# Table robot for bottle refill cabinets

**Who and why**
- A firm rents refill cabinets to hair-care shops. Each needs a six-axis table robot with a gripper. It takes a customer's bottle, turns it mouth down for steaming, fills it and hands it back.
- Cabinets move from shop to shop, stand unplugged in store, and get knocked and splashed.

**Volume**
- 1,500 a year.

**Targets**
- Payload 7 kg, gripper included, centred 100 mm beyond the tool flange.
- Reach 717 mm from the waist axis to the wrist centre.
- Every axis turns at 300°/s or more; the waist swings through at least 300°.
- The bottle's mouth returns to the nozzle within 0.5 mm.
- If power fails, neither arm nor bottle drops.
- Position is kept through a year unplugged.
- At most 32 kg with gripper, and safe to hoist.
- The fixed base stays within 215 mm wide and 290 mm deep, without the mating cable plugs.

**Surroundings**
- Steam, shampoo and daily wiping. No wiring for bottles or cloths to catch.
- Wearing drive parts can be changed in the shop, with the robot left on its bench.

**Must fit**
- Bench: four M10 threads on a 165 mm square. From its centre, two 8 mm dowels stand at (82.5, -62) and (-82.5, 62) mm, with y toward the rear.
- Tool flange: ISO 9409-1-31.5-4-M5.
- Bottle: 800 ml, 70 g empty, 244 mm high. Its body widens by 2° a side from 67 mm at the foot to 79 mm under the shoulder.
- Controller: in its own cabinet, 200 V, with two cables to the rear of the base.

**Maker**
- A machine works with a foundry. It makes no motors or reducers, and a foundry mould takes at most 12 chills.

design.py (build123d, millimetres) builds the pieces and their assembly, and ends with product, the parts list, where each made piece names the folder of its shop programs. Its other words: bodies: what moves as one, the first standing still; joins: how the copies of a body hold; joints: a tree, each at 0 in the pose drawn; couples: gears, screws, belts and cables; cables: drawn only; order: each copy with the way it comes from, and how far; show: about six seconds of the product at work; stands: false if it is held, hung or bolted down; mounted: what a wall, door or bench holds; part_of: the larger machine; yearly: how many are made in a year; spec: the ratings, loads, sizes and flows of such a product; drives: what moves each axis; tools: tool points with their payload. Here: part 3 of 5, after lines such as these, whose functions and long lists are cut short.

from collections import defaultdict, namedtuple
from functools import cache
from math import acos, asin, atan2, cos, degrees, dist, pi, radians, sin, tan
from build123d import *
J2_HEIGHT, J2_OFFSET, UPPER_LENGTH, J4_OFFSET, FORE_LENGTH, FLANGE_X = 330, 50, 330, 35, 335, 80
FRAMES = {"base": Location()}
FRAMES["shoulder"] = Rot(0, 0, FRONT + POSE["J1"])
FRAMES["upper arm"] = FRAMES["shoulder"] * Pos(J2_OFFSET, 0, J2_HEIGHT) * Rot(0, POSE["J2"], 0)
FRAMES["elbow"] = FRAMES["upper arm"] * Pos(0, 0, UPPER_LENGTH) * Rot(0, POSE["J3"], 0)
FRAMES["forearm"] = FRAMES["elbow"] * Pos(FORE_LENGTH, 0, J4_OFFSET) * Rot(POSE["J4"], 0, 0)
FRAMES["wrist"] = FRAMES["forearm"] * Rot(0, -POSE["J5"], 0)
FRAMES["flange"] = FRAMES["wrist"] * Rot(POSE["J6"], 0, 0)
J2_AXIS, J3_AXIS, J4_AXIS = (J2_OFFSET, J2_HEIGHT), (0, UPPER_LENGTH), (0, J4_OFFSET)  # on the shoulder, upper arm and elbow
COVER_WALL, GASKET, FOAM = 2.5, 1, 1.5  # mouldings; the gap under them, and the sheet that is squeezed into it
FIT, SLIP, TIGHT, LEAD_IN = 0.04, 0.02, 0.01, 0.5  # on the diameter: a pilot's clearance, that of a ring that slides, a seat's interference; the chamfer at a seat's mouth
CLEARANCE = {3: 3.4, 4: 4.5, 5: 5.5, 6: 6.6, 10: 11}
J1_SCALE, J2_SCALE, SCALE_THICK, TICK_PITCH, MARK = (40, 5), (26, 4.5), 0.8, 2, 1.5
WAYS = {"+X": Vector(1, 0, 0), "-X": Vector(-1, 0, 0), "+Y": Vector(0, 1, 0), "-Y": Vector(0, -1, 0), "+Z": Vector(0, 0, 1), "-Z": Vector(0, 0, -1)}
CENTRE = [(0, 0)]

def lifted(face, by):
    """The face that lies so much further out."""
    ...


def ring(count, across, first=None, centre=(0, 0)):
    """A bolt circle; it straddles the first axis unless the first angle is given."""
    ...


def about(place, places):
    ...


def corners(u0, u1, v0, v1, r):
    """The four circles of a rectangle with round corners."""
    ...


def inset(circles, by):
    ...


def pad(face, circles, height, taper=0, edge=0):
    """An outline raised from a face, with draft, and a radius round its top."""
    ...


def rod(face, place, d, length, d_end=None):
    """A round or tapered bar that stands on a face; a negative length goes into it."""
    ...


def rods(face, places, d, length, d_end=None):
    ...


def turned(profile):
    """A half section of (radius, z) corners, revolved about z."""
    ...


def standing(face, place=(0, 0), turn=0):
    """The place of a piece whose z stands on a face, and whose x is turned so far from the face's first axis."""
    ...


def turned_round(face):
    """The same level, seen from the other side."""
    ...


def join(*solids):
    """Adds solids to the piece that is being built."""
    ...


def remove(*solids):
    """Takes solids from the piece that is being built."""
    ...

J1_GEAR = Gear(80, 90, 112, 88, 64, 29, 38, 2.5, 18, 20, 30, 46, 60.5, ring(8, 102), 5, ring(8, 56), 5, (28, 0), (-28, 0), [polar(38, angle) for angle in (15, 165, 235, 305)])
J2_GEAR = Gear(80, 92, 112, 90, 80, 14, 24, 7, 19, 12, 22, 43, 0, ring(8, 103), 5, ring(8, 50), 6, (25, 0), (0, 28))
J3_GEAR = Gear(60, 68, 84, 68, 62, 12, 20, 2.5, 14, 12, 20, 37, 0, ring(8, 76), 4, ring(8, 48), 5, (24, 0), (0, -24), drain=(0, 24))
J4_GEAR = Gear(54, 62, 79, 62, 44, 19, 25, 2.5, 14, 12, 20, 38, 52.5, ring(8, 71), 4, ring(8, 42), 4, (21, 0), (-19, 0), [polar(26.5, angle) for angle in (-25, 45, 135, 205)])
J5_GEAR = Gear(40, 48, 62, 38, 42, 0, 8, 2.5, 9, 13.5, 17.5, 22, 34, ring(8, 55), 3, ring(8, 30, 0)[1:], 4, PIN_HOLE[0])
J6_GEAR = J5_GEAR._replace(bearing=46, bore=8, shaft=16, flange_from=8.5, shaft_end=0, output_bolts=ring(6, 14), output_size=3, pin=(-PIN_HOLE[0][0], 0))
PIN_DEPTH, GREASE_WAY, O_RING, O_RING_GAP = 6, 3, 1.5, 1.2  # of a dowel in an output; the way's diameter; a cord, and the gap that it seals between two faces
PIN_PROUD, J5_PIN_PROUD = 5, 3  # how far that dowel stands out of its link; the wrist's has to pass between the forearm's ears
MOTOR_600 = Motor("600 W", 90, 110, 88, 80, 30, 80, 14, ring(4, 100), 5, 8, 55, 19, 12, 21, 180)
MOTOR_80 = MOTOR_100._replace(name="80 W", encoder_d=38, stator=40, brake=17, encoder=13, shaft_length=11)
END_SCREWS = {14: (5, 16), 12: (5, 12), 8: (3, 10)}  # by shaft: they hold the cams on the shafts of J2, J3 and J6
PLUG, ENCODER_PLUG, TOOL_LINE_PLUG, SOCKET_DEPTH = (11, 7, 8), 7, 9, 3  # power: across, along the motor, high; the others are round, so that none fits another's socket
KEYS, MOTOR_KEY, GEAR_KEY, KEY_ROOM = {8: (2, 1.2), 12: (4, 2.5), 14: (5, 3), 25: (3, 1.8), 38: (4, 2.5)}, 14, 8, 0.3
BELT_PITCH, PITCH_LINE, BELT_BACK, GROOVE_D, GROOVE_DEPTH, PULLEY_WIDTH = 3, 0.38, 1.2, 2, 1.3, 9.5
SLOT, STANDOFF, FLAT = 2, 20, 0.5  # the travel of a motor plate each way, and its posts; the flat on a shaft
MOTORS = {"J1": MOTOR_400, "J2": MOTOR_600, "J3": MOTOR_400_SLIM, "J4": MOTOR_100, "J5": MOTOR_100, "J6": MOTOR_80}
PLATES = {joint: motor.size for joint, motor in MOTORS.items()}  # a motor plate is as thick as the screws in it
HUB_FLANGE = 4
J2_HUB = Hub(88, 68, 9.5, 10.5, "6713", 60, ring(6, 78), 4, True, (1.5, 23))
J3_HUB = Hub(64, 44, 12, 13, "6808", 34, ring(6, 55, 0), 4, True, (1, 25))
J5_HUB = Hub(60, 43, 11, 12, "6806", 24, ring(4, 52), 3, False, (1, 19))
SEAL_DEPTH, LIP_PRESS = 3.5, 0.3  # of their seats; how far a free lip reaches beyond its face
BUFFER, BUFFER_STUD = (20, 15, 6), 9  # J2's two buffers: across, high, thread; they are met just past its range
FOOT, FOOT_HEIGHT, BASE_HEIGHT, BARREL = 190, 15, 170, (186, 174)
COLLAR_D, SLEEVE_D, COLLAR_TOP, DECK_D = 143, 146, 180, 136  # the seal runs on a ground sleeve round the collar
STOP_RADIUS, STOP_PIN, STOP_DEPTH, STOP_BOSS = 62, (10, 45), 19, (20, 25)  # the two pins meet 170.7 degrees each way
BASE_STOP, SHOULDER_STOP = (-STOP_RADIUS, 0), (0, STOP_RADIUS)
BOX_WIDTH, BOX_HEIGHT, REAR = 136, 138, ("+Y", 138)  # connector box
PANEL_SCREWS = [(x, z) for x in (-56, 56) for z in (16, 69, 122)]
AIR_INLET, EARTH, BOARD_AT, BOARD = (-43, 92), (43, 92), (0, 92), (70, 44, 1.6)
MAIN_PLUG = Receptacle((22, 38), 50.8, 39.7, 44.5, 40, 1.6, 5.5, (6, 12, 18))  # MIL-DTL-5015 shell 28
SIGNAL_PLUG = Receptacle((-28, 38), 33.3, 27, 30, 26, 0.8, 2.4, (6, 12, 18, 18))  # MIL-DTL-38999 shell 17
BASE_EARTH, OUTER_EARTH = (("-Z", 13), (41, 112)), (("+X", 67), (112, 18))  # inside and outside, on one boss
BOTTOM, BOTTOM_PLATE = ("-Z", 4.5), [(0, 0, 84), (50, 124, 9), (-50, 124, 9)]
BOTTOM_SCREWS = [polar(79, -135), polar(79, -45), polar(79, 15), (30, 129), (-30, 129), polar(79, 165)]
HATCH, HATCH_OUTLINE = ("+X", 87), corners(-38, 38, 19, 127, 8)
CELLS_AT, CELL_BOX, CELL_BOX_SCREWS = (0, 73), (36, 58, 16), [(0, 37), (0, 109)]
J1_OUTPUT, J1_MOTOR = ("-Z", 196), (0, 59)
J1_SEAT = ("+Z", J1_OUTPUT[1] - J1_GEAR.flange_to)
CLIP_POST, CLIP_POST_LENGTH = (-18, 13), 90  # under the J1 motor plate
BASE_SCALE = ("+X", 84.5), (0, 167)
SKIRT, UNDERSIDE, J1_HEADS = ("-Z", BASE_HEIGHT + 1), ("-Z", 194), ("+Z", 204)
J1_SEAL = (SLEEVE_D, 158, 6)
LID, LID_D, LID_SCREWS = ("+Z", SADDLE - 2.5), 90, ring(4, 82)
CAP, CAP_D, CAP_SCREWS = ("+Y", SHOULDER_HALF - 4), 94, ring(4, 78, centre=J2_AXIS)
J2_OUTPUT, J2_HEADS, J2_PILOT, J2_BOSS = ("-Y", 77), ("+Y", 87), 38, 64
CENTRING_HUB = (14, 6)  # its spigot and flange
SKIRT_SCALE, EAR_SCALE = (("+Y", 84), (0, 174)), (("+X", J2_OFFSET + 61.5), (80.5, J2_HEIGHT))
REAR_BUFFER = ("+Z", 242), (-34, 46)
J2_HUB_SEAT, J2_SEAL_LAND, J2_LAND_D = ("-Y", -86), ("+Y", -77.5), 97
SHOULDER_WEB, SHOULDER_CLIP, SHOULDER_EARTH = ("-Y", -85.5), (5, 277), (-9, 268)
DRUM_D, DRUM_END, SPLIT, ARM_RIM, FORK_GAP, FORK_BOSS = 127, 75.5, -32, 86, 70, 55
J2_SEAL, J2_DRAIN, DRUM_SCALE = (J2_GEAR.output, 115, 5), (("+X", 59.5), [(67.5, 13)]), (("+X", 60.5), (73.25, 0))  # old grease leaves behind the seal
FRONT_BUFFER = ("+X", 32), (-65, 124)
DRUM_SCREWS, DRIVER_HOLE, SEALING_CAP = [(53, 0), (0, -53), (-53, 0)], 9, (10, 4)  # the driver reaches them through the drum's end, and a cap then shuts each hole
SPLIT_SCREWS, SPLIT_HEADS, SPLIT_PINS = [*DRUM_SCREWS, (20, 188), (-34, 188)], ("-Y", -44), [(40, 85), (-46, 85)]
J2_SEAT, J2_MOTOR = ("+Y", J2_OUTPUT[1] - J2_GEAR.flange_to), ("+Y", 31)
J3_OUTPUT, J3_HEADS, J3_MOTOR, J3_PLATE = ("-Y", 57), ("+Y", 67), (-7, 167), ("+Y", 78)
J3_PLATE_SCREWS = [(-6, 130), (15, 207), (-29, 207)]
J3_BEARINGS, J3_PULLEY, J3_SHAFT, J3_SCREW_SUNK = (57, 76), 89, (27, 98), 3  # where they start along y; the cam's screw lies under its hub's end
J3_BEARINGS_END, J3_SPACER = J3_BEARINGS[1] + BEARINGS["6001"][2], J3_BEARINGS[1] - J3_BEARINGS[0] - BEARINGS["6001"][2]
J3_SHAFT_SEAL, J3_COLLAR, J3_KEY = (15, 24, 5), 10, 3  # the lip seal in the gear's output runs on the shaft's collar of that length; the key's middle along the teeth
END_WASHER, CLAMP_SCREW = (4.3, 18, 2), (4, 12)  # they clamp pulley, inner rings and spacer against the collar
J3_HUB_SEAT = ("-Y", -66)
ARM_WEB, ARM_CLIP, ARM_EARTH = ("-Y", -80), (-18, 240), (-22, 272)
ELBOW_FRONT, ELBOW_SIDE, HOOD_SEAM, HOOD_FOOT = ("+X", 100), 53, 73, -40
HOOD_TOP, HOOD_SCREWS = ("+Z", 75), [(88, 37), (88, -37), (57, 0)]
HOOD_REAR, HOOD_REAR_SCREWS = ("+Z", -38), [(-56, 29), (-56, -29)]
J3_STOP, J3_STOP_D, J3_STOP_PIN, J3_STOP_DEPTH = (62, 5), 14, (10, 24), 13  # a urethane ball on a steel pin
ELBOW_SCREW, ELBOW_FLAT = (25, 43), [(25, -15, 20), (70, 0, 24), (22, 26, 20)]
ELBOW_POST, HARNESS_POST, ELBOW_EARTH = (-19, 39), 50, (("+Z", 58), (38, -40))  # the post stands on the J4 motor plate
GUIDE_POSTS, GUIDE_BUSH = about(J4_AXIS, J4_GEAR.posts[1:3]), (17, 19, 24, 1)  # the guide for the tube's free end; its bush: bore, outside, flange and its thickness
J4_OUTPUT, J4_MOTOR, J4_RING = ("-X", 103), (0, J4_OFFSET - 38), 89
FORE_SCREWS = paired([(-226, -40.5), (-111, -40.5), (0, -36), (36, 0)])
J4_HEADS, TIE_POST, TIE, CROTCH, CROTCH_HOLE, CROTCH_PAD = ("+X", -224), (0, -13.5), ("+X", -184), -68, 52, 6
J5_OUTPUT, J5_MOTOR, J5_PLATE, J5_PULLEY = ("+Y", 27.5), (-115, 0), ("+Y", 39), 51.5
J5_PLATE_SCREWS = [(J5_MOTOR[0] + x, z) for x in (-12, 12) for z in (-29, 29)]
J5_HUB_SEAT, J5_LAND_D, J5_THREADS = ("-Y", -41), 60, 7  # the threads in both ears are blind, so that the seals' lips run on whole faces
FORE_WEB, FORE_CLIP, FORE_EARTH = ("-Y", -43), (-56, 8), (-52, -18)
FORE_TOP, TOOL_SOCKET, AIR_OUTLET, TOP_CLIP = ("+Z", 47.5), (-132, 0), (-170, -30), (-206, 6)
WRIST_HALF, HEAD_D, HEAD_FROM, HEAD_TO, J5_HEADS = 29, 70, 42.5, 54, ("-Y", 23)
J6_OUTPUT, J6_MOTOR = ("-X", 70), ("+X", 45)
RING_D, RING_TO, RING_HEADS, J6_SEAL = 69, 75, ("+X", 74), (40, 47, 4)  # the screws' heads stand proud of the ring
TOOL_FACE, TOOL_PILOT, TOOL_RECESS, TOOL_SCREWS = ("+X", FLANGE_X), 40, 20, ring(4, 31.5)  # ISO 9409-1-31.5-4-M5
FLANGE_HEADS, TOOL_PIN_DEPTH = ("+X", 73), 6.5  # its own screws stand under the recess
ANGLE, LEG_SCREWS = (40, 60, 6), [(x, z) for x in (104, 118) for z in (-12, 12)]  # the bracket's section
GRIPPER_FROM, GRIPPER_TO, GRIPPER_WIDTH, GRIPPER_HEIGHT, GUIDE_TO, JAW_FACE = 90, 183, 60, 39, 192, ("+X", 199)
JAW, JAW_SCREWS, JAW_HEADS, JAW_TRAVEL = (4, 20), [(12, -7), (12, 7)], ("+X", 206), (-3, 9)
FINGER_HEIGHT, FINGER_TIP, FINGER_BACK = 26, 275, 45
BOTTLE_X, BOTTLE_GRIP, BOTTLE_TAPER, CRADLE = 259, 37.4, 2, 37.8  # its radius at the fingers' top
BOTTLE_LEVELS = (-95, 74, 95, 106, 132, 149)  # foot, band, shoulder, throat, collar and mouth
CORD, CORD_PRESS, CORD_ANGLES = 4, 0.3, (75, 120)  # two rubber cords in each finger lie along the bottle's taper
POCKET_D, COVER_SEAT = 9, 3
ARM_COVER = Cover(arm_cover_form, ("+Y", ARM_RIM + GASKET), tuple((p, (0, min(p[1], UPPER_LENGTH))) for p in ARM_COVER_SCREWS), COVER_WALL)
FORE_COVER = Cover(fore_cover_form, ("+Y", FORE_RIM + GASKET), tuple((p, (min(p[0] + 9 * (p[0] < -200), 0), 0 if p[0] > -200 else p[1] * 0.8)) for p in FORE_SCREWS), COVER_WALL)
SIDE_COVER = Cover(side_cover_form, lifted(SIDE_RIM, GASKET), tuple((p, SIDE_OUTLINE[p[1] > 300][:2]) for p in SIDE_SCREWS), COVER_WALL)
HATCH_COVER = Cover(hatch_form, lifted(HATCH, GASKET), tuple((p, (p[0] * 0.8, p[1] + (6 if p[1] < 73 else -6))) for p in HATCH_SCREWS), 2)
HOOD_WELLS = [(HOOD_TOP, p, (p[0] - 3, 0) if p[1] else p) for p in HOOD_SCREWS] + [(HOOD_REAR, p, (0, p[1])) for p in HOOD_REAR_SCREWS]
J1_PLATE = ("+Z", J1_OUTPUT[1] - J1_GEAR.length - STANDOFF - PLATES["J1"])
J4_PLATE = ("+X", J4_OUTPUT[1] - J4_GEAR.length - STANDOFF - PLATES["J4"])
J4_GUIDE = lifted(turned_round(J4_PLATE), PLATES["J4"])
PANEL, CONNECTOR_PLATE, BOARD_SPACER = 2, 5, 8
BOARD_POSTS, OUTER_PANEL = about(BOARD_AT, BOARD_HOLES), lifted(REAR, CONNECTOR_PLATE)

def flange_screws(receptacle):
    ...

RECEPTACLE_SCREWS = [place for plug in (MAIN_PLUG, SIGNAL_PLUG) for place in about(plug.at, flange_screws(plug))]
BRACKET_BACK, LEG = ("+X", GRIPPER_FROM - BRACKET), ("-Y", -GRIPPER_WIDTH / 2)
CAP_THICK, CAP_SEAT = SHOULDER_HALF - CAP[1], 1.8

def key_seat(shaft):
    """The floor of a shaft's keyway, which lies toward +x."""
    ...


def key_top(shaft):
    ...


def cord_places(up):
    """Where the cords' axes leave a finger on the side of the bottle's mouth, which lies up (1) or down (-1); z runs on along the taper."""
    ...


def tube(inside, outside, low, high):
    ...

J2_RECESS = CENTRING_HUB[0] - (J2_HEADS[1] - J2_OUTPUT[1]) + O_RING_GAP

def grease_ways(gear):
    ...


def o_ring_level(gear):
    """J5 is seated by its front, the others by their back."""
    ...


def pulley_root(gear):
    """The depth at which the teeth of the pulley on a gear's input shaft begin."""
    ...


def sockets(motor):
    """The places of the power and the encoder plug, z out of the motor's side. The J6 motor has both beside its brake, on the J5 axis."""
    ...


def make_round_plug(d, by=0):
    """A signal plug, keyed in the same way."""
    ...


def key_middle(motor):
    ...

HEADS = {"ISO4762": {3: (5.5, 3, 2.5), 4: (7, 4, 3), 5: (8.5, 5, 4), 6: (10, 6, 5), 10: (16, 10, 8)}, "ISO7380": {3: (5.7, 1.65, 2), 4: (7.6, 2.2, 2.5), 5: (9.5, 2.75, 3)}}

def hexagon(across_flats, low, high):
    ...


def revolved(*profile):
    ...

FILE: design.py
def make_lip_seal(bore, outside, width):
    r, out = bore / 2, outside / 2
    return revolved((r + 1, 0), (out, 0), (out, width), (out - 1, width), (out - 1, 1.2), (r + 1.6, 1.2), (r + 1, width - 0.6), (r, width - 1.2))


def make_face_seal(outside, gap, across):
    """A ring with a lip that leans outward, against what comes in."""
    out, deep, tip = outside / 2, SEAL_DEPTH, SEAL_DEPTH + gap + LIP_PRESS
    return revolved((out - across, 0), (out, 0), (out, deep), (out - 1, deep), (out - 1, 1.2), (out - across + 1.2, 1.2), (out - 2.2, tip), (out - 3, tip), (out - across, 1.2))


def make_wear_sleeve():
    r, out, high = COLLAR_D / 2 - 0.04, SLEEVE_D / 2, COLLAR_TOP - BASE_HEIGHT
    return revolved((r, 0), (out, 0), (out, high - 2), (out - 0.7, high), (r, high))


def make_o_ring(bore):
    with BuildPart() as seal:
        Torus((bore + O_RING) / 2, O_RING / 2)
    return seal.part


def make_hub_sleeve(size):
    """A flanged plastic bush with round mouths, which stand beyond both ends of the hub, at J5 beyond one only."""
    wall, length = size.sleeve
    r, out = size.bore / 2 - wall, size.bore / 2 + TIGHT
    with BuildPart() as sleeve:
        join(turned([(r, -length), (out, -length), (out, 0), (out + 3, 0), (out + 3, 1.5), (r, 1.5)]))
        fillet(sleeve.edges().filter_by(GeomType.CIRCLE).group_by(SortBy.RADIUS)[0], wall - 0.2)
    return sleeve.part


def make_scale(length, width):
    """A self-adhesive strip; the middle tick runs right across."""
    count = int(length / 2 / TICK_PITCH) - 1
    with BuildPart() as strip:
        join(pad(("+Z", 0), corners(-length / 2, length / 2, -width / 2, width / 2, 0.5), SCALE_THICK))
        remove(*[slab(k * TICK_PITCH - 0.2, k * TICK_PITCH + 0.2, -width / 2, 0 if k else width / 2, SCALE_THICK - 0.2, SCALE_THICK) for k in range(-count, count + 1)])
    return strip.part


# Thread, length, stud, depth.
SPACERS = {"Motor post": (4, STANDOFF, 6, 10), "Clip post": (4, CLIP_POST_LENGTH, 6, 10), "Harness post": (4, HARNESS_POST, 6, 10), "Cover post": (4, 10, 10, 7), "Board spacer": (3, BOARD_SPACER, 5, 6)}
GREASE_TUBE = (4, CAP[1] - J2_HEADS[1] - CENTRING_HUB[1], 5, 8)


def make_spacer(name):
    size, length, stud, depth = SPACERS[name]
    with BuildPart() as post:
        join(hexagon(HEADS["ISO4762"][size][0], 0, length), tube(0, size, -stud, 0))
        remove(tube(0, size, length - depth, length))
    return post.part


def make_grease_tube():
    size, length, stud, depth = GREASE_TUBE
    with BuildPart() as extension:
        join(hexagon(6, 0, length), tube(0, size, -stud, 0))
        remove(tube(0, size, length - depth, length), tube(0, 2, -stud, length))
    return extension.part


def make_cable_tie():
    """Round the harness where it leaves the J4 tube, and the post beside it."""
    loop = [(0, 0, 6.3), (*TIE_POST, 4.05)]
    with BuildPart() as tie:
        join(pad(TIE, inset(loop, -1.2), 3.6), pad(lifted(TIE, -0.7), corners(-3, 3, 7, 11.5, 0.5), 5))
        remove(pad(TIE, loop, 3.6))
    return tie.part


def make_blanking_plug(hole, wall, head=2.5):
    """A rubber plug that snaps into a wall, its head on z = 0."""
    r = hole / 2
    return revolved((0, 1), (r - 2, 1), (r - 2, -wall - 2), (r - 0.5, -wall - 2), (r + 0.6, -wall - 0.1), (r, -wall - 0.1), (r, 0), (r + 3, 0), (r + 3, head - 1), (r + 2, head), (0, head))


def make_grip_cord():
    return revolved((0, -0.25), (CORD / 2, -0.25), (CORD / 2, 0.25 - FINGER_HEIGHT), (0, 0.25 - FINGER_HEIGHT))


def make_stop_buffer():
    d, length = J3_STOP_PIN
    with BuildPart() as buffer:
        join(Solid.make_sphere(J3_STOP_D / 2, Plane.XY.offset(8)), tube(0, d + 2, 0, 5))
        remove(tube(0, 0.97 * d, 0, length - J3_STOP_DEPTH))
    return buffer.part


def make_j2_buffer():
    with BuildPart() as buffer:
        join(pad(("+Z", 0), [(0, 0, BUFFER[0] / 2)], BUFFER[1], edge=2), tube(0, BUFFER[2], -BUFFER_STUD, 0))
    return buffer.part


CLIP_FOOT, HARNESS_CLIP, ARM_CLIP_D, ELBOW_CLIP, LEAD_CLIP_D = 1.5, 22, 18, 13, 10


def clip_reach(bore):
    return bore / 2 + 7


def make_clip(bore, hole=4.3):
    """A P-clip: its foot round the origin, its loop along y."""
    reach = clip_reach(bore)
    with BuildPart() as clip:
        join(pad(("+Z", 0), corners(-5, reach, -5, 5, 1), CLIP_FOOT), rod(("+Y", -5), (reach, bore / 2 + 1.3), bore + 2.4, 10))
        remove(rod(("+Y", -5), (reach, bore / 2 + 1.3), bore, 10), rod(("+Z", 0), (0, 0), hole, CLIP_FOOT))
    return clip.part


def make_receptacle(size):
    """A keyed shell with its contacts; the middle one is the earth, and leads."""
    half, mouth = size.flange / 2, size.shell - 4
    with BuildPart() as socket:
        join(pad(("+Z", 0), corners(-half, half, -half, half, 3), 2.5), tube(0, size.shell, 2.5, 20), tube(0, size.body, -12 - CONNECTOR_PLATE, 0))
        remove(tube(0, mouth, 8, 20) - rod(("+Z", 8), (0, mouth / 2), 3, 12))
        join(rod(("+Z", 8), (0, 0), size.contact, 9), *rods(("+Z", 8), [place for k, count in enumerate(size.rings, 1) for place in ring(count, 2 * k * size.pitch)], size.contact, 7))
        remove(*rods(("+Z", 0), flange_screws(size), CLEARANCE[3], 2.5))
    return socket.part


AIR_THREAD, AIR_STEM = 11, 18


def make_air_fitting():
    """It goes through a wall: a barb for the inner tube, and a push-in socket for the outer one."""
    with BuildPart() as fitting:
        join(turned([(0, -AIR_STEM), (1.3, -AIR_STEM), (1.7, 3 - AIR_STEM), (1.4, 3 - AIR_STEM), (1.4, 0), (0, 0)]), tube(0, 5, -AIR_THREAD, 0), hexagon(8, 0, 5), tube(0, 8, 5, 14))
        remove(tube(0, 2, -AIR_STEM, 5), tube(0, 4.1, 5, 14))
    return fitting.part


def make_earth_lug():
    with BuildPart() as lug:
        join(pad(("+Z", 0), [(0, 0, 4.2), (0, 9, 2)], 0.8), rod(("+Y", 8), (0, 2.2), 4, 7))
        remove(rod(("+Z", 0), (0, 0), 4.3, 0.8))
    return lug.part


CELL, CELL_PLAY, CELL_BAYS, CELL_DEPTH = (14.3, 50.3), 0.3, (8, -8), 7
CONTACT, CONTACT_DOME, CONTACT_PRESS = 0.4, 1.3, 0.2  # a strip's thickness, the height of its domes, and how far the cells push them in
BAY = CELL[1] + 2 * (CONTACT_DOME - CONTACT_PRESS)
CELL_PLACES = [Pos(HATCH[1] - CELL_DEPTH, y, CELLS_AT[1] - CELL[1] / 2) for y in CELL_BAYS]
CONTACT_PLACES = [Pos(HATCH[1] - CELL_DEPTH, y, CELLS_AT[1] + way * BAY / 2) * Rot(90 + 90 * way, 0, 0) for way in (1, -1) for y in CELL_BAYS]  # plus, then minus


def contact_strip():
    """The flat of a contact, with its tab through the holder's back."""
    return pad(("+Z", 0), corners(-4.5, 4.5, -4.5, 4.5, 1), CONTACT) + pad(("+Z", 0), corners(CELL_DEPTH - CELL_BOX[2], 0, -1.5, 1.5, 0.5), CONTACT)

def make_cell_contact():
    inner = CONTACT_DOME - CONTACT
    with BuildPart() as strip:
        join(contact_strip())
        remove(rod(("+Z", 0), (0, 0), 6.8, CONTACT))
        join(turned([(0, inner), (1.5, inner), (3.2, 0), (3.5, 0), (3.5, CONTACT), (3.2, CONTACT), (1.6, CONTACT_DOME), (0, CONTACT_DOME)]))
    return strip.part


def make_cell():
    r, length = CELL[0] / 2, CELL[1]
    return revolved((0, 0), (r - 0.4, 0), (r, 0.5), (r, length - 1.7), (r - 0.4, length - 1.2), (2.5, length - 1.2), (2.5, length), (0, length))


RIBBON, RIBBON_FLOOR, RIBBON_SIDE = (12, 0.2), HATCH[1] - CELL_DEPTH - CELL[0] / 2 - 0.3, CELL_BOX[0] / 2 - 2


def make_cell_ribbon():
    """It is fast to the holder's floor, and lifts the cells out when its tail is pulled."""
    (width, thick), face = RIBBON, HATCH[1] + 1.5
    low, high = CELLS_AT[1] - width / 2, CELLS_AT[1] + width / 2
    with BuildPart() as ribbon:
        join(slab(RIBBON_FLOOR, RIBBON_FLOOR + thick, -RIBBON_SIDE, RIBBON_SIDE, low, high), slab(RIBBON_FLOOR, face + thick, RIBBON_SIDE - thick, RIBBON_SIDE, low, high))
        join(slab(face, face + thick, RIBBON_SIDE - thick, RIBBON_SIDE + 15, low, high))
    return ribbon.part


def make_cell_holder():
    wide, high, middle = CELL_BOX[0] / 2, CELL_BOX[1] / 2, CELLS_AT[1]
    with BuildPart() as holder:
        join(pad(HATCH, corners(-wide, wide, middle - high, middle + high, 2), -CELL_BOX[2]), pad(HATCH, corners(-wide - 3, wide + 3, middle - high - 12, middle + high + 12, 4), 1.5))
        remove(*[rod(("+Z", middle - BAY / 2), (HATCH[1] - CELL_DEPTH + CELL_PLAY / 2, y), CELL[0] + CELL_PLAY, BAY) for y in CELL_BAYS])
        remove(*[pad(lifted(HATCH, -CELL_DEPTH), corners(y - 6.8, y + 6.8, middle - BAY / 2, middle + BAY / 2, 0.2), 9) for y in CELL_BAYS])
        remove(*[place * contact_strip() for place in CONTACT_PLACES])
        remove(slab(RIBBON_FLOOR, HATCH[1] + 2, -RIBBON_SIDE, RIBBON_SIDE, middle - 9, middle + 9))  # for the ribbon, and a fingertip
        remove(*rods(HATCH, CELL_BOX_SCREWS, CLEARANCE[3], 1.5))
    return holder.part


INNER_SOCKET = standing(("-Z", SOCKET_DEPTH - 8))


def make_tool_socket():
    """A feed-through: the tool line is plugged into it from inside once it is screwed home."""
    with BuildPart() as socket:
        join(tube(0, 16, -8, 0), hexagon(19, 0, 4), tube(0, 16, 4, 16))
        remove(tube(0, 12, 8, 16) - rod(("+Z", 8), (6, 0), 2, 8), INNER_SOCKET * make_round_plug(TOOL_LINE_PLUG, TIGHT))
    return socket.part


PLUG_OUTLET = (-22, 35)  # where the tool lead leaves the angled plug


def make_tool_plug():
    with BuildPart() as plug:
        join(tube(16 - 2 * TIGHT, 21, 7, 16), tube(0, 21, 16, 18), pad(("+Z", 18), [(0, 0, 8.7)], 26, edge=1.5))
        join(rod(("-X", 0), (0, PLUG_OUTLET[1]), 11, 14), standing(("-X", -14), (0, PLUG_OUTLET[1])) * hexagon(14, 0, -14 - PLUG_OUTLET[0]))
    return plug.part


# ---------------------------------------------------------------- bought: the gripper, and the bottle
CAP_TO, KEYPAD, PINION_D, RACK = 98, corners(133, 168, -11.5, 11.5, 2), 8, (GRIPPER_TO + 0.5, GRIPPER_TO + 3.5)
GRIPPER_SIDE, LEAD_INLET = ("+Y", GRIPPER_WIDTH / 2), (122, -12)


def gripper_block(low, high, by=0):
    return pad(("+X", low), corners(by - GRIPPER_WIDTH / 2, GRIPPER_WIDTH / 2 - by, by - GRIPPER_HEIGHT / 2, GRIPPER_HEIGHT / 2 - by, 3), high - low)


def make_gripper_cap():
    with BuildPart() as cap:
        join(gripper_block(GRIPPER_FROM, CAP_TO))
        chamfer(cap.faces().sort_by(Axis.X)[0].edges(), 2)
        remove(*rods(("+X", GRIPPER_FROM), TOOL_SCREWS, 10.5, 3.5))
    return cap.part


def make_gripper_body():
    lid = [(CAP_TO + 1, -9, 1), (118, -9, 1), (128, 0, 2), (118, 9, 1), (CAP_TO + 1, 9, 1)]
    with BuildPart() as body:
        join(gripper_block(CAP_TO, GRIPPER_TO), rod(("-Z", -GRIPPER_HEIGHT / 2), LEAD_INLET, 9, 3))
        remove(pad(("+X", CAP_TO + 2), corners(-21, 25, -16, 16, 3), GRIPPER_TO - CAP_TO - 5), rod(("+X", GRIPPER_TO), (0, 0), 5.1, -4))
        remove(pad(GRIPPER_SIDE, KEYPAD, -1), pad(GRIPPER_SIDE, inset(lid, -1), -0.8) - pad(GRIPPER_SIDE, lid, -0.8))  # keypad and service lid
        join(rod(GRIPPER_SIDE, (124, 0), 5, 1))
        remove(*rods(LEG, LEG_SCREWS, 4, -7))
    return body.part


def make_gripper_keypad():
    with BuildPart() as keypad:
        join(pad(lifted(GRIPPER_SIDE, -1), KEYPAD, 1.4))
        join(*rods(GRIPPER_SIDE, [(x, z) for x in (151, 162) for z in (-5.3, 5.3)], 7.5, 1.2), *rods(GRIPPER_SIDE, [(141, -5.3), (141, 5.3)], 2.6, 0.9))
    return keypad.part


def make_gripper_motor():
    """Gearhead, stepper motor and brake."""
    front = ("+X", GRIPPER_TO - 3)
    with BuildPart() as motor:
        join(rod(front, (0, 0), 28, -22), pad(lifted(front, -22), corners(-14.5, 14.5, -14.5, 14.5, 4), -45), rod(lifted(front, -67), (0, 0), 26, -12))
        remove(rod(("+X", GRIPPER_TO), (0, 0), 5.1, -12), rod(("+X", GRIPPER_TO - 12), (0, 0), 16.4, -36))
    return motor.part


def make_gripper_pinion():
    with BuildPart() as pinion:
        join(rod(("+X", RACK[0]), (0, 0), PINION_D, RACK[1] - RACK[0]), rod(("+X", RACK[0]), (0, 0), 5, -14), rod(("+X", GRIPPER_TO - 12.1), (0, 0), 16, -35.8))
    return pinion.part


def slab(x0, x1, y0, y1, z0, z1):
    return Solid.make_box(x1 - x0, y1 - y0, z1 - z0, Plane((x0, y0, z0)))


def make_gripper_guide():
    near, far = JAW[0] + JAW_TRAVEL[0], JAW[1] + JAW_TRAVEL[1]
    with BuildPart() as guide:
        join(pad(("+X", GRIPPER_TO), corners(-GRIPPER_WIDTH / 2 - 1, GRIPPER_WIDTH / 2 + 1, -18, 18, 2), GUIDE_TO - GRIPPER_TO))
        remove(slab(GRIPPER_TO, RACK[1] + 0.3, -far, far, -8, 8))
        for y0, y1 in ((near, far), (-far, -near)):
            remove(slab(RACK[1] + 0.25, GUIDE_TO - 2, y0, y1, -11, 11), slab(RACK[1], GUIDE_TO, y0, y1, -6, 6))
    return guide.part


def make_gripper_jaw():
    with BuildPart() as jaw:
        join(slab(GUIDE_TO + 0.05, JAW_FACE[1], *JAW, -11, 11), slab(RACK[1] + 0.4, JAW_FACE[1], *JAW, -5.95, 5.95), slab(RACK[1] + 0.3, GUIDE_TO - 2.05, *JAW, -10.95, 10.95))
        join(slab(RACK[0], RACK[1], -12, JAW[1], PINION_D / 2 + 0.1, 7.5), slab(RACK[0], RACK[1] + 1, *JAW, PINION_D / 2 + 0.1, 7.5))
        remove(*rods(JAW_FACE, JAW_SCREWS, 3, -6))
    return jaw.part


def make_jaw_wiper():
    with BuildPart() as wiper:
        join(slab(GUIDE_TO + 0.3, JAW_FACE[1] - 0.5, JAW[1], JAW[1] + 3, -11, 11))
        remove(slab(GUIDE_TO, GUIDE_TO + 3, JAW[1], JAW[1] + 3, -5, 5))
    return wiper.part


def blended(profile):
    """A half section of (radius, z, blend) corners, revolved about z."""
    section = Face(Wire.make_polygon([(r, 0, z) for r, z, _ in profile]))
    for r, z, blend in profile:
        section = section.fillet_2d(blend, [section.vertices().sort_by_distance((r, 0, z))[0]]) if blend else section
    return Solid.revolve(section, 360, Axis.Z)


def make_bottle():
    """A tapered body, a band under the round shoulder, and a neck with a bead."""
    (foot, band, shoulder, throat, collar, mouth), wall = BOTTLE_LEVELS, 1
    low, high = [BOTTLE_GRIP + (z - FINGER_HEIGHT / 2) * tan(radians(BOTTLE_TAPER)) for z in (foot, band)]
    with BuildPart() as bottle:
        join(blended([(0, foot, 0), (low, foot, 3), (high, band, 0), (high + 0.5, band + 0.5, 0), (high + 0.5, shoulder, 12), (14, throat, 14), (13, collar, 1), (10.3, collar, 0), (10.3, mouth, 0), (0, mouth, 0)]))
        join(Solid.make_torus(10.3, 1, Plane.XY.offset(collar + 3.5)), Solid.make_torus(high, 0.8, Plane.XY.offset(band + 4)))
        remove(blended([(0, foot + wall, 0), (low - wall, foot + wall, 2), (high - 0.3, shoulder - 0.7, 11), (14 - wall, throat - 0.7, 15), (12, collar - wall, 0), (9.3, collar - wall, 0), (9.3, mouth, 0), (0, mouth, 0)]))
    return bottle.part


# ---------------------------------------------------------------- where each copy sits, in the order of assembly
PLACES, BODIES, JOINS = defaultdict(list), defaultdict(list), []
GEARS = {"J1": J1_GEAR, "J2": J2_GEAR, "J3": J3_GEAR, "J4": J4_GEAR, "J5": J5_GEAR, "J6": J6_GEAR}
SCREW_NAMES, SCREWS = {"ISO4762": "Screw", "ISO7380": "Button screw", "ISO4026": "Set screw"}, {}
WASHER, TRAVEL_IN, HALF_TURN, MOTOR_COPIES, PLUGS = 0.8, 400, Rot(180, 0, 0), {}, {}


def point(link, *xyz):
    return [round(c, 4) for c in (FRAMES[link] * Pos(*xyz)).position]


def heading(link, way):
    return [round(c, 6) for c in (FRAMES[link] * Pos(WAYS.get(way, way))).position - FRAMES[link].position]


def put(piece, link, *places, body=None, into=None, how="press"):
    """Sets copies of a piece in a link's frame, and gives their names."""
    names = []
    for place in places or [Location()]:
        PLACES[piece].append(FRAMES[link] * place)
        names.append(f"{piece}-{len(PLACES[piece])}")
    BODIES[body or link] += names
    JOINS.extend([name, into, how] for name in names if into)
    return names


def step(link, way, names, travel=TRAVEL_IN):
    return {"put": names, "from": heading(link, way), "travel": travel}


def fit(piece, link, way, *places, travel=TRAVEL_IN, **more):
    """The step in which copies go to their places from one way."""
    return step(link, way, put(piece, link, *places, **more), travel)


def aside(name, link, way, *steps, travel=TRAVEL_IN):
    """A group that is built on the bench, and the step that fits it."""
    return [{"group": name, "steps": [{"put": steps[0]["put"]}, *steps[1:]]}, step(link, way, ["@" + name], travel)]


def screw_piece(standard, size, length):
    name = f"{SCREW_NAMES[standard]} M{size}x{length}"
    SCREWS[name] = standard, size, length
    return name


def screws(size, length, link, face, places, standard="ISO4762", **more):
    return fit(screw_piece(standard, size, length), link, face[0], *[standing(face, place) for place in places], **more)


def plate_screws(link, face, places, length=12):
    """Screws and washers in the slots of a motor plate."""
    return [fit("Washer M4", link, face[0], *[standing(face, place) for place in places]), screws(4, length, link, lifted(face, WASHER), places)]


def gear_unit(joint, face, housing, output, rotor):
    """The four parts of a gear: the housing is a link, and the axis on it; the output is a link, the face on it, and the axis unless that is the origin."""
    at = standing(face, housing[1])
    return [*put(f"{joint} circular spline", housing[0], at), *put(f"{joint} roller bearing", housing[0], at),
            *put(f"{joint} flexspline", output[0], standing(*output[1:])), *put(f"{joint} wave generator", rotor[0], standing(face, rotor[1]), body=rotor[2])]


def o_ring(joint, link, face, place=(0, 0)):
    return fit(f"{joint} O-ring", link, (turned_round(face) if joint == "J5" else face)[0], standing(lifted(face, o_ring_level(GEARS[joint])), place))


def dowel_place(joint, face, axis, depth):
    """The place of the dowel that clocks a link on a gear's output, and reaches so far into it."""
    return standing(turned_round(lifted(face, depth)), *about(axis, [GEARS[joint].pin]))


def output_dowel(joint, link, face, seat, axis=(0, 0), proud=PIN_PROUD, piece="Dowel 5x10"):
    """That dowel is pressed into the bare link on the bench. The output's screws later draw it into the gear, so no press bears on the rollers."""
    return fit(piece, link, face[0], dowel_place(joint, face, axis, proud), into=seat)


def grease_plug(joint, link, face, axis=(0, 0)):
    """It shuts each way through the link and the gear's output into the cup."""
    return screws(4, 6, link, face, about(axis, grease_ways(GEARS[joint])), "ISO7380")


def face_seal(joint, link, face, seat, axis=(0, 0), far=False):
    return fit(f"{joint} {'far' if far else 'face'} seal", link, face[0], standing(lifted(face, -SEAL_DEPTH), axis), into=seat)


def hub_sleeve(joint, link, seat, axis=(0, 0)):
    return fit(f"{joint} hub sleeve", link, seat[0], standing(lifted(seat, HUB_FLANGE), axis), into=f"{joint} hub-1")


def plugs(joint, link):
    brake, encoder = MOTOR_COPIES[joint][2:]
    return [fit(piece, link, tuple(Plane(plug).z_dir), plug, into=part) for piece, plug, part in zip(("Motor plug", "Encoder plug"), PLUGS[joint], (brake, brake if joint == "J6" else encoder))]


def motor_unit(joint, link, face, place=(0, 0), turn=0):
    """The step that sets a motor on the bench."""
    motor, at = MOTORS[joint], standing(face, place, turn)
    parts = [put(f"{part} {motor.name}", link, at)[0] for part in ("Stator", "Brake", "Encoder")]
    parts.insert(1, put(f"Rotor {motor.name}", link, standing(face, place), body=f"{joint} rotor")[0])
    MOTOR_COPIES[joint], PLUGS[joint] = parts, [at * socket for socket in sockets(motor)]
    return {"put": parts}


def keyed(piece, link, body, at, shaft, key):
    """A key, given by its length and its middle along the pulley, and the pulley."""
    width = KEYS[shaft][0]
    return [fit(f"Key {width}x{width}x{key[0]}", link, tuple(Plane(at).x_dir), at * Pos(key_seat(shaft)[1], 0, key[1]), body=body), fit(piece, link, tuple(Plane(at).z_dir), at, body=body)]


def pulley_on(piece, link, body, at, shaft, key, screw, length):
    """The same, and the set screw that bears on the key."""
    return [*keyed(piece, link, body, at, shaft, key),
            fit(screw_piece("ISO4026", screw, length), link, tuple(Plane(at).x_dir), at * standing(("+X", key_top(shaft) + length), (0, PULLEY_WIDTH / 2)), body=body)]


def belt_motor(joint, link, face, place, level, screw_length, turn=0):
    """A motor under its plate, with its plugs, and its pulley at that level."""
    motor = MOTORS[joint]
    return [motor_unit(joint, link, face, place, turn), *plugs(joint, link), fit(f"{joint} motor plate", link, face[0]),
            screws(motor.size, screw_length, link, lifted(turned_round(face), motor.flange), about(place, motor.bolts)),
            *pulley_on(f"{joint} motor pulley", link, f"{joint} rotor", standing((face[0], level), place), motor.shaft, (MOTOR_KEY, face[1] + key_middle(motor) - level), 3, 6)]


def driven_pulley(joint, link, face, place, shaft, *set_screw):
    return pulley_on(f"{joint} pulley", link, f"{joint} input", standing(face, place), shaft, (GEAR_KEY, PULLEY_WIDTH / 2), *set_screw)


def belt(joint, link):
    return {"put": put(f"{joint} belt", link), "in_place": "wound"}


def bearing(name, link, face, place, inner, outer):
    """Both rings; inner and outer are each the body, and the copy that the ring is pressed on or into unless it slides."""
    return [copy for half, (body, seat) in (("inner", inner), ("outer", outer)) for copy in put(f"Bearing {name} {half}", link, standing(face, place), body=body, into=seat)]


def input_bearing(level):
    """A bearing of the J3 input shaft; both its rings are pressed."""
    return step("upper arm", "+Y", bearing("6001", "upper arm", ("+Y", level), J3_AXIS, ("J3 input", "J3 input shaft-1"), ("upper arm", "Upper arm-1")))


def sleeved(piece, link, way, place, sleeve, holes, travel=TRAVEL_IN):
    """A cover, with the sleeves for its screws pressed in on the bench."""
    cover = put(piece, link, place)
    return aside(cover[0].lower(), link, way, {"put": cover}, fit(sleeve, link, tuple(Plane(holes[0]).z_dir), *holes, into=cover[0]), travel=travel)


def covered(link, cover, cover_piece, gasket_piece, places=(Location(), Location()), way=None, standard="ISO4762", but=()):
    """A gasket, its cover, and the screws in the cover's wells."""
    foot, holes = lifted(cover.rim, -GASKET), [place for place, _ in cover.screws]
    foot = (way, -foot[1]) if way else foot
    return [fit(gasket_piece, link, foot[0], places[0], travel=40), *sleeved(cover_piece, link, foot[0], places[1], "Cover sleeve", [standing(foot, hole) for hole in holes], 40),
            screws(4, 10, link, lifted(foot, GASKET + COVER_SEAT), [hole for hole in holes if hole not in but], standard, travel=40)]


def clips(piece, link, face, places, turn=0):
    return [fit(piece, link, face[0], *[standing(face, place, turn) for place in places]), screws(4, 6, link, lifted(face, CLIP_FOOT), places, "ISO7380")]


def finger(piece, body, turn, up):
    """A finger with its cords, and the screws that hold it on its jaw."""
    bare = put(piece, "flange", turn, body=body)
    return [*aside(f"finger of the {body}", "flange", "+X", {"put": bare},
                   *[fit("Grip cord", "flange", tuple(Plane(turn * place).z_dir), turn * place, body=body, into=bare[0]) for place in cord_places(up)]),
            fit(screw_piece("ISO4762", 3, 12), "flange", "+X", *[turn * standing(JAW_HEADS, place) for place in JAW_SCREWS], body=body)]


def scale_strip(piece, link, seat, face, place, turn):
    return fit(piece, link, face[0], standing(face, place, turn), into=seat, how="glue", travel=60)


def earthed(link, face, place, turn=0):
    return [fit("Earth lug", link, face[0], standing(face, place, turn)), screws(4, 5, link, lifted(face, 0.8), [place], "ISO7380")]


J1_PULLEY, J4_PULLEY = lifted(J1_OUTPUT, pulley_root(J1_GEAR)), lifted(J4_OUTPUT, pulley_root(J4_GEAR))
J1_BELT, J4_BELT = turned_round(lifted(J1_PULLEY, PULLEY_WIDTH)), turned_round(lifted(J4_PULLEY, PULLEY_WIDTH))
CLIP_POST_END, ELBOW_POST_END = lifted(turned_round(J1_PLATE), CLIP_POST_LENGTH), lifted(turned_round(J4_PLATE), HARNESS_POST)
J4_FACE, BOARD_FACE = ("-X", J4_OUTPUT[1] - FORE_LENGTH), lifted(turned_round(REAR), BOARD_SPACER)
LEAD_POST, LEAD_POST_FOOT = FORE_SCREWS[-2], ("-Y", -FORE_COVER.rim[1] - COVER_SEAT)  # it stands in for a screw of the far cover
# The leads are made up on the bench with crimped contacts, and threaded before the clips go on; then the contacts snap into the plugs and receptacles. This has no steps of its own
# The screws that clamp metal go in with a sealing thread-locker, which also shuts the holes that are tapped through; those of the ABS covers go in dry. It isn't drawn
# The metal plates, the lid and the cap lie metal on metal, on a film of liquid gasket that isn't drawn
# A belt is tightened by drawing its motor plate back with a spring balance while the screws are done up.
# Service: the J3 and J5 motors and belts lie under their covers, J4's under the hood and J1's over the bottom plate; the J6 drive slides out of the wrist.
# For the J2 motor both hubs come out of the shoulder, an M3 screw draws the dowel, the arm is lifted out, and its side half comes off; its three sealing caps are pierced, and renewed.
# J3 is greased with its drain plug out. The J1 and J4 belts ring the harness: a new one goes over the contacts, once they are released from the receptacles.
ORDER = [
    # Base and J1
    {"put": put("Base", "base")},
    fit("Stop pin", "base", "+Z", standing(lifted(J1_SEAT, -STOP_DEPTH), BASE_STOP), into="Base-1"),
    fit("J1 wear sleeve", "base", "+Z", standing(("+Z", BASE_HEIGHT)), into="Base-1"),
    *aside("J1 gear", "base", "+Z",
           {"put": gear_unit("J1", J1_OUTPUT, ("base", (0, 0)), ("shoulder", J1_OUTPUT), ("base", (0, 0), "J1 input"))},
           o_ring("J1", "base", J1_OUTPUT),
           *driven_pulley("J1", "base", J1_PULLEY, (0, 0), J1_GEAR.shaft, 4, 8),
           fit("Motor post", "base", "-Z", *[standing(lifted(J1_OUTPUT, J1_GEAR.length), place) for place in J1_GEAR.posts])),
    screws(J1_GEAR.housing_size, 20, "base", ("+Z", J1_OUTPUT[1] - J1_GEAR.flange_from), J1_GEAR.housing_bolts),
    fit("J1 belt", "base", "-Z"),
    *aside("J1 motor", "base", "-Z", *belt_motor("J1", "base", J1_PLATE, J1_MOTOR, J1_BELT[1], 14)),
    *plate_screws("base", turned_round(J1_PLATE), J1_GEAR.posts),
    fit("Clip post", "base", "-Z", standing(turned_round(J1_PLATE), CLIP_POST)),
    fit("J1 cable tube", "shoulder", "+Z", standing(J1_OUTPUT)),
    *aside("shoulder", "shoulder", "+Z",
           {"put": put("Shoulder", "shoulder")},
           output_dowel("J1", "shoulder", J1_OUTPUT, "Shoulder-1"),
           fit("J1 lip seal", "shoulder", "-Z", standing(lifted(SKIRT, -J1_SEAL[2] - 1)), into="Shoulder-1"),
           fit("Stop pin", "shoulder", "-Z", standing(lifted(UNDERSIDE, -STOP_DEPTH), SHOULDER_STOP), into="Shoulder-1")),
    screws(J1_GEAR.output_size, 20, "shoulder", J1_HEADS, J1_GEAR.output_bolts),
    grease_plug("J1", "shoulder", J1_HEADS),
    fit("J2 buffer", "shoulder", "+Z", standing(*REAR_BUFFER)),
    *aside("lid", "shoulder", "+Z", {"put": put("Shoulder lid", "shoulder")}, fit("Lid plug", "shoulder", "+Z", standing(lifted(LID, PANEL)), into="Shoulder lid-1", how="snap")),
    screws(3, 8, "shoulder", lifted(LID, PANEL), LID_SCREWS, "ISO7380"),
    # Upper arm with J2, and the elbow with J3 and J4
    *aside("arm", "upper arm", "+Z",
           {"put": put("Upper arm", "upper arm")},
           output_dowel("J3", "upper arm", J3_OUTPUT, "Upper arm-1", J3_AXIS),
           *aside("J2 motor", "upper arm", "-Y", motor_unit("J2", "upper arm", J2_MOTOR, turn=90), *plugs("J2", "upper arm")),
           screws(MOTOR_600.size, 20, "upper arm", lifted(turned_round(J2_MOTOR), MOTOR_600.flange), MOTOR_600.bolts),
           *aside("J2 gear", "upper arm", "+Y",
                  {"put": gear_unit("J2", J2_OUTPUT, ("upper arm", (0, 0)), ("shoulder", J2_OUTPUT, J2_AXIS), ("upper arm", (0, 0), "J2 rotor"))},
                  o_ring("J2", "upper arm", J2_OUTPUT)),
           screws(J2_GEAR.housing_size, 20, "upper arm", ("+Y", J2_OUTPUT[1] - J2_GEAR.flange_from), J2_GEAR.housing_bolts),
           fit("J2 lip seal", "upper arm", "+Y", standing(("+Y", DRUM_END - J2_SEAL[2])), into="Upper arm-1"),
           screws(4, 6, "upper arm", *J2_DRAIN),
           screws(*END_SCREWS[J2_GEAR.bore], "upper arm", ("+Y", J2_OUTPUT[1] - J2_GEAR.width - 1), CENTRE, body="J2 rotor"),
           *aside("elbow", "elbow", "-Y",  # the J3 gear's output pushes the two 6001 into the warmed arm by their outer rings
                  {"put": put("Elbow", "elbow")},
                  *aside("J4 gear", "elbow", "+X",
                         {"put": gear_unit("J4", J4_OUTPUT, ("elbow", J4_AXIS), ("forearm", J4_FACE), ("elbow", J4_AXIS, "J4 input"))},
                         o_ring("J4", "elbow", J4_OUTPUT, J4_AXIS),
                         *driven_pulley("J4", "elbow", J4_PULLEY, J4_AXIS, J4_GEAR.shaft, 3, 3),
                         fit("Motor post", "elbow", "-X", *[standing(lifted(J4_OUTPUT, J4_GEAR.length), place) for place in about(J4_AXIS, J4_GEAR.posts)])),
                  screws(J4_GEAR.housing_size, 16, "elbow", ("+X", J4_OUTPUT[1] - J4_GEAR.flange_from), about(J4_AXIS, J4_GEAR.housing_bolts)),
                  face_seal("J4", "elbow", ELBOW_FRONT, "Elbow-1", J4_AXIS),
                  fit("J4 belt", "elbow", "-X"),
                  *aside("J4 motor", "elbow", "-X", *belt_motor("J4", "elbow", J4_PLATE, J4_MOTOR, J4_BELT[1], 10, 180)),
                  *plate_screws("elbow", turned_round(J4_PLATE), about(J4_AXIS, J4_GEAR.posts[::3])),
                  *aside("J4 guide", "elbow", "-X", {"put": put("J4 tube guide", "elbow")}, fit("Guide bush", "elbow", "-X", standing(J4_GUIDE, J4_AXIS), into="J4 tube guide-1")),
                  *plate_screws("elbow", J4_GUIDE, GUIDE_POSTS, 16),
                  fit("Harness post", "elbow", "-X", standing(turned_round(J4_PLATE), ELBOW_POST)),
                  *aside("J3 gear", "elbow", "+Y",
                         {"put": gear_unit("J3", J3_OUTPUT, ("elbow", (0, 0)), ("upper arm", J3_OUTPUT, J3_AXIS), ("upper arm", J3_AXIS, "J3 input"))},
                         o_ring("J3", "elbow", J3_OUTPUT),
                         fit("J3 lip seal", "upper arm", "+Y", standing(lifted(J3_OUTPUT, 0.5), J3_AXIS), into="J3 flexspline-1"),
                         *aside("J3 shaft", "upper arm", "+Y",
                                {"put": put("J3 input shaft", "upper arm", standing(("+Y", J3_SHAFT[0]), J3_AXIS), body="J3 input")},
                                input_bearing(J3_BEARINGS[0]),
                                fit("Inner spacer", "upper arm", "+Y", standing(("+Y", J3_BEARINGS[1] - J3_SPACER), J3_AXIS), body="J3 input"),
                                fit("Outer spacer", "upper arm", "+Y", standing(("+Y", J3_BEARINGS[1] - J3_SPACER), J3_AXIS)),
                                input_bearing(J3_BEARINGS[1])),
                         screws(*END_SCREWS[J3_GEAR.bore], "upper arm", lifted(J3_OUTPUT, J3_GEAR.length - J3_SCREW_SUNK), [J3_AXIS], "ISO7380", body="J3 input")),
                  screws(J3_GEAR.housing_size, 16, "elbow", ("+Y", J3_OUTPUT[1] - J3_GEAR.flange_from), J3_GEAR.housing_bolts),
                  face_seal("J3", "elbow", ("+Y", ELBOW_SIDE), "Elbow-1"),
                  fit("Dowel 10x24", "elbow", "+Y", standing(("+Y", ELBOW_SIDE - J3_STOP_DEPTH), J3_STOP), into="Elbow-1"),
                  fit("Stop buffer", "elbow", "+Y", standing(("+Y", ELBOW_SIDE), J3_STOP), into="Dowel 10x24-1"),
                  screws(4, 6, "elbow", ("+Y", ELBOW_SIDE), [ELBOW_SCREW], "ISO7380"),  # it blanks a thread for the user's fittings
                  step("elbow", "-Y", bearing(J3_HUB.bearing, "elbow", ("+Y", -ELBOW_SIDE), (0, 0), ("upper arm", None), ("elbow", "Elbow-1"))),
                  face_seal("J3", "elbow", ("-Y", -ELBOW_SIDE), "Elbow-1", far=True)),
           screws(J3_GEAR.output_size, 20, "upper arm", J3_HEADS, about(J3_AXIS, J3_GEAR.output_bolts)),
           grease_plug("J3", "upper arm", J3_HEADS, J3_AXIS),
           *keyed("J3 pulley", "upper arm", "J3 input", standing(("+Y", J3_PULLEY), J3_AXIS), J3_GEAR.bore, (GEAR_KEY, J3_KEY)),
           fit("End washer", "upper arm", "+Y", standing(("+Y", J3_PULLEY + PULLEY_WIDTH), J3_AXIS), body="J3 input"),
           screws(*CLAMP_SCREW, "upper arm", ("+Y", J3_PULLEY + PULLEY_WIDTH + END_WASHER[2]), [J3_AXIS], "ISO7380", body="J3 input"),
           *aside("J3 motor", "upper arm", "+Y", *belt_motor("J3", "upper arm", J3_PLATE, J3_MOTOR, J3_PULLEY, 12, -90)),
           belt("J3", "upper arm"),
           *plate_screws("upper arm", lifted(J3_PLATE, PLATES["J3"]), J3_PLATE_SCREWS),
           fit("Dowel 5x16", "upper arm", "-Y", *[standing(("-Y", SPLIT + 8), place) for place in SPLIT_PINS], into="Upper arm-1"),
           fit("Upper arm side", "upper arm", "-Y"),
           screws(5, 20, "upper arm", SPLIT_HEADS, SPLIT_SCREWS),
           fit("Sealing cap", "upper arm", "-Y", *[standing(("-Y", -DRUM_END), place) for place in DRUM_SCREWS], into="Upper arm side-1"),
           fit("J3 hub", "upper arm", "-Y", standing(J3_HUB_SEAT, J3_AXIS)),
           screws(J3_HUB.size, 12, "upper arm", lifted(J3_HUB_SEAT, HUB_FLANGE), about(J3_AXIS, J3_HUB.bolts)),
           hub_sleeve("J3", "upper arm", J3_HUB_SEAT, J3_AXIS),
           fit("J2 buffer", "upper arm", "+X", standing(*FRONT_BUFFER)),
           step("upper arm", "-Y", bearing(J2_HUB.bearing, "upper arm", ("+Y", -DRUM_END), (0, 0), ("shoulder", None), ("upper arm", "Upper arm side-1"))),
           face_seal("J2", "upper arm", ("-Y", -DRUM_END), "Upper arm side-1", far=True)),
    fit("J2 hub", "shoulder", "-Y", standing(J2_HUB_SEAT, J2_AXIS)),
    screws(J2_HUB.size, 12, "shoulder", lifted(J2_HUB_SEAT, HUB_FLANGE), about(J2_AXIS, J2_HUB.bolts), "ISO7380"),
    hub_sleeve("J2", "shoulder", J2_HUB_SEAT, J2_AXIS),
    fit("Pull dowel 5x16", "shoulder", "+Y", dowel_place("J2", J2_OUTPUT, J2_AXIS, PIN_DEPTH)),  # it slides in, and the centring hub shuts it in
    fit("Hub O-ring", "shoulder", "+Y", standing(lifted(J2_OUTPUT, J2_RECESS - O_RING_GAP / 2), J2_AXIS)),
    fit("J2 centring hub", "shoulder", "+Y", standing(J2_HEADS, J2_AXIS)),
    screws(J2_GEAR.output_size, 30, "shoulder", lifted(J2_HEADS, CENTRING_HUB[1]), about(J2_AXIS, J2_GEAR.output_bolts)),
    fit("Grease tube", "shoulder", "+Y", standing(lifted(J2_HEADS, CENTRING_HUB[1]), *about(J2_AXIS, [J2_GEAR.grease]))),
    # Forearm and J5
    fit("J4 cable tube", "forearm", "+X", standing(J4_FACE), into="J4 flexspline-1"),
    *aside("forearm", "forearm", "+X", {"put": put("Forearm", "forearm")}, output_dowel("J4", "forearm", J4_FACE, "Forearm-1")),
    screws(J4_GEAR.output_size, 16, "forearm", J4_HEADS, J4_GEAR.output_bolts),
    grease_plug("J4", "forearm", J4_HEADS),
    fit("Harness post", "forearm", "+X", standing(J4_HEADS, TIE_POST)),
    fit("Forearm plug", "forearm", "+X", standing(("+X", CROTCH)), into="Forearm-1", how="snap"),
    fit("Tool socket", "forearm", "+Z", standing(FORE_TOP, TOOL_SOCKET)),
    {"put": put("Tool line plug", "forearm", standing(FORE_TOP, TOOL_SOCKET) * INNER_SOCKET, into="Tool socket-1"), "path": [heading("forearm", (0, 0, -15)), heading("forearm", (0, -TRAVEL_IN, 0))]},
    *aside("wrist", "wrist", "+X",
           {"put": put("Wrist", "wrist")},
           output_dowel("J5", "wrist", J5_OUTPUT, "Wrist-1", proud=J5_PIN_PROUD),
           face_seal("J5", "wrist", ("+Y", WRIST_HALF), "Wrist-1"),
           face_seal("J5", "wrist", ("-Y", -WRIST_HALF), "Wrist-1", far=True)),

    *aside("J5 gear", "forearm", "+Y",
           {"put": gear_unit("J5", J5_OUTPUT, ("forearm", (0, 0)), ("wrist", J5_OUTPUT), ("forearm", (0, 0), "J5 input"))},
           o_ring("J5", "forearm", J5_OUTPUT)),
    screws(J5_GEAR.housing_size, 10, "forearm", lifted(J5_OUTPUT, J5_GEAR.flange_to), J5_GEAR.housing_bolts),
    screws(J5_GEAR.output_size, 12, "wrist", J5_HEADS, J5_GEAR.output_bolts, "ISO7380"),
    *driven_pulley("J5", "forearm", ("+Y", J5_PULLEY), (0, 0), J5_GEAR.shaft, 3, 4),
    *aside("J5 motor", "forearm", "+Y", *belt_motor("J5", "forearm", J5_PLATE, J5_MOTOR, J5_PULLEY, 10, 180)),
    belt("J5", "forearm"),
    *plate_screws("forearm", lifted(J5_PLATE, PLATES["J5"]), J5_PLATE_SCREWS),
    fit("Air fitting", "forearm", "+Z", standing(FORE_TOP, AIR_OUTLET)),
    # J6, and the far side of J5
    *aside("J6 drive", "wrist", "+X",
           motor_unit("J6", "wrist", J6_MOTOR, turn=180),
           fit("J6 motor flange", "wrist", "+X", standing(J6_MOTOR)),
           screws(MOTOR_80.size, 12, "wrist", lifted(turned_round(J6_MOTOR), MOTOR_80.flange), MOTOR_80.bolts),
           *aside("J6 gear", "wrist", "+X", {"put": gear_unit("J6", J6_OUTPUT, ("wrist", (0, 0)), ("flange", J6_OUTPUT), ("wrist", (0, 0), "J6 rotor"))}, o_ring("J6", "wrist", J6_OUTPUT)),
           screws(*END_SCREWS[J6_GEAR.bore], "wrist", ("+X", J6_OUTPUT[1] - J6_GEAR.width - 1), CENTRE, body="J6 rotor")),
    *plugs("J6", "wrist"),  # through the wide bore, while the hub still hangs on their leads
    *aside("J5 hub", "forearm", "-Y",
           {"put": put("J5 hub", "forearm", standing(J5_HUB_SEAT))},
           step("forearm", "+Y", bearing(J5_HUB.bearing, "forearm", ("+Y", -WRIST_HALF), (0, 0), ("forearm", "J5 hub-1"), ("wrist", None)))),
    screws(J5_HUB.size, 10, "forearm", lifted(J5_HUB_SEAT, HUB_FLANGE), J5_HUB.bolts, "ISO7380"),
    hub_sleeve("J5", "forearm", J5_HUB_SEAT),
    *aside("tool flange", "flange", "+X",
           {"put": put("Tool flange", "flange", standing(turned_round(J6_OUTPUT)))},
           output_dowel("J6", "flange", J6_OUTPUT, "Tool flange-1", proud=PIN_DEPTH, piece="Dowel 5x16")),
    screws(J6_GEAR.output_size, 10, "flange", FLANGE_HEADS, J6_GEAR.output_bolts),
    fit("Ring O-ring", "wrist", "+X", standing(("+X", HEAD_TO + O_RING_GAP / 2))),
    *aside("seal ring", "wrist", "+X",
           {"put": put("Seal ring", "wrist", standing(("+X", HEAD_TO)))},
           fit("J6 lip seal", "wrist", "+X", standing(("+X", J6_OUTPUT[1] + 1)), into="Seal ring-1")),
    screws(J6_GEAR.housing_size, 35, "wrist", RING_HEADS, J6_GEAR.housing_bolts),
    # Harness clips, connector plate, cells and covers
    *clips("Harness clip", "base", CLIP_POST_END, [CLIP_POST]),
    *earthed("base", *BASE_EARTH, -90),
    fit("Earth washer", "base", "+X", standing(*OUTER_EARTH)),
    screws(4, 8, "base", lifted(OUTER_EARTH[0], WASHER), OUTER_EARTH[1:], "ISO7380"),
    *clips("Harness clip", "shoulder", SHOULDER_WEB, [SHOULDER_CLIP]),
    *earthed("shoulder", SHOULDER_WEB, SHOULDER_EARTH, 180),
    *clips("Arm clip", "upper arm", ARM_WEB, [ARM_CLIP]),
    *earthed("upper arm", ARM_WEB, ARM_EARTH, -90),
    *clips("Elbow clip", "elbow", ELBOW_POST_END, [ELBOW_POST], 180),
    *earthed("elbow", *ELBOW_EARTH, 90),
    {"put": put("Cable tie", "forearm", into="Harness post-2", how="tie"), "in_place": "tied"},
    *clips("Lead clip", "forearm", FORE_WEB, [FORE_CLIP], 90),
    *earthed("forearm", FORE_WEB, FORE_EARTH, 90),
    *aside("connector plate", "base", "+Y",
           {"put": put("Connector plate", "base")},
           fit("Board spacer", "base", "-Y", *[standing(turned_round(REAR), place) for place in BOARD_POSTS]),
           fit("Battery board", "base", "-Y", standing(BOARD_FACE, BOARD_AT)),
           screws(3, 6, "base", lifted(BOARD_FACE, BOARD[2]), BOARD_POSTS),
           fit("Main connector", "base", "+Y", standing(OUTER_PANEL, MAIN_PLUG.at)),
           fit("Signal connector", "base", "+Y", standing(OUTER_PANEL, SIGNAL_PLUG.at)),
           screws(3, 6, "base", lifted(OUTER_PANEL, 2.5), RECEPTACLE_SCREWS),
           fit("Air fitting", "base", "+Y", standing(OUTER_PANEL, AIR_INLET)),
           *earthed("base", turned_round(REAR), EARTH, 180)),
    screws(4, 10, "base", OUTER_PANEL, PANEL_SCREWS),
    fit("Bottom plate", "base", "-Z"),
    screws(4, 8, "base", lifted(BOTTOM, PANEL), BOTTOM_SCREWS, "ISO7380"),
    step("base", "+X", put("Cell holder", "base") + put("Cell ribbon", "base", into="Cell holder-1", how="glue") + put("Cell contact", "base", *CONTACT_PLACES)),
    screws(3, 6, "base", lifted(HATCH, 1.5), CELL_BOX_SCREWS, "ISO7380"),
    fit("Cell", "base", "+X", *CELL_PLACES, into="Cell holder-1", how="snap"),
    *covered("base", HATCH_COVER, "Battery cover", "Battery gasket", standard="ISO7380"),
    *covered("shoulder", SIDE_COVER, "Shoulder cover", "Shoulder gasket"),
    fit("Shoulder cap", "shoulder", "+Y", standing(CAP, J2_AXIS)),
    screws(4, 8, "shoulder", lifted(CAP, CAP_SEAT), CAP_SCREWS, "ISO7380"),
    fit("Cap plug", "shoulder", "+Y", standing(lifted(CAP, CAP_THICK), *about(J2_AXIS, [J2_GEAR.grease]))),
    *covered("upper arm", ARM_COVER, "Arm cover", "Arm gasket"),
    *covered("upper arm", ARM_COVER, "Arm cover far", "Arm gasket", (Pos(0, -2 * ARM_RIM - FOAM, 0), Location()), "-Y"),
    fit("Hood seal", "elbow", (-0.4, 0, 0.9), into="Elbow-1", how="glue"),
    *sleeved("Hood", "elbow", (-0.4, 0, 0.9), Location(), "Hood sleeve", [standing(face, place) for face, place, _ in HOOD_WELLS]),
    *[screws(4, 10, "elbow", lifted(face, COVER_WALL), places) for face, places in ((HOOD_TOP, HOOD_SCREWS), (HOOD_REAR, HOOD_REAR_SCREWS))],
    *covered("forearm", FORE_COVER, "Forearm cover", "Forearm gasket", standard="ISO7380"),
    *covered("forearm", FORE_COVER, "Forearm cover", "Forearm gasket", (HALF_TURN, HALF_TURN), "-Y", "ISO7380", [LEAD_POST]),
    # The scales are stuck on once the arm has been measured and its zeros are set
    scale_strip("J1 scale", "base", "Base-1", *BASE_SCALE, 180),
    scale_strip("J1 scale", "shoulder", "Shoulder-1", *SKIRT_SCALE, 180),
    scale_strip("J2 scale", "shoulder", "Shoulder-1", *EAR_SCALE, -90),
    scale_strip("J2 scale", "upper arm", "Upper arm-1", *DRUM_SCALE, 90),
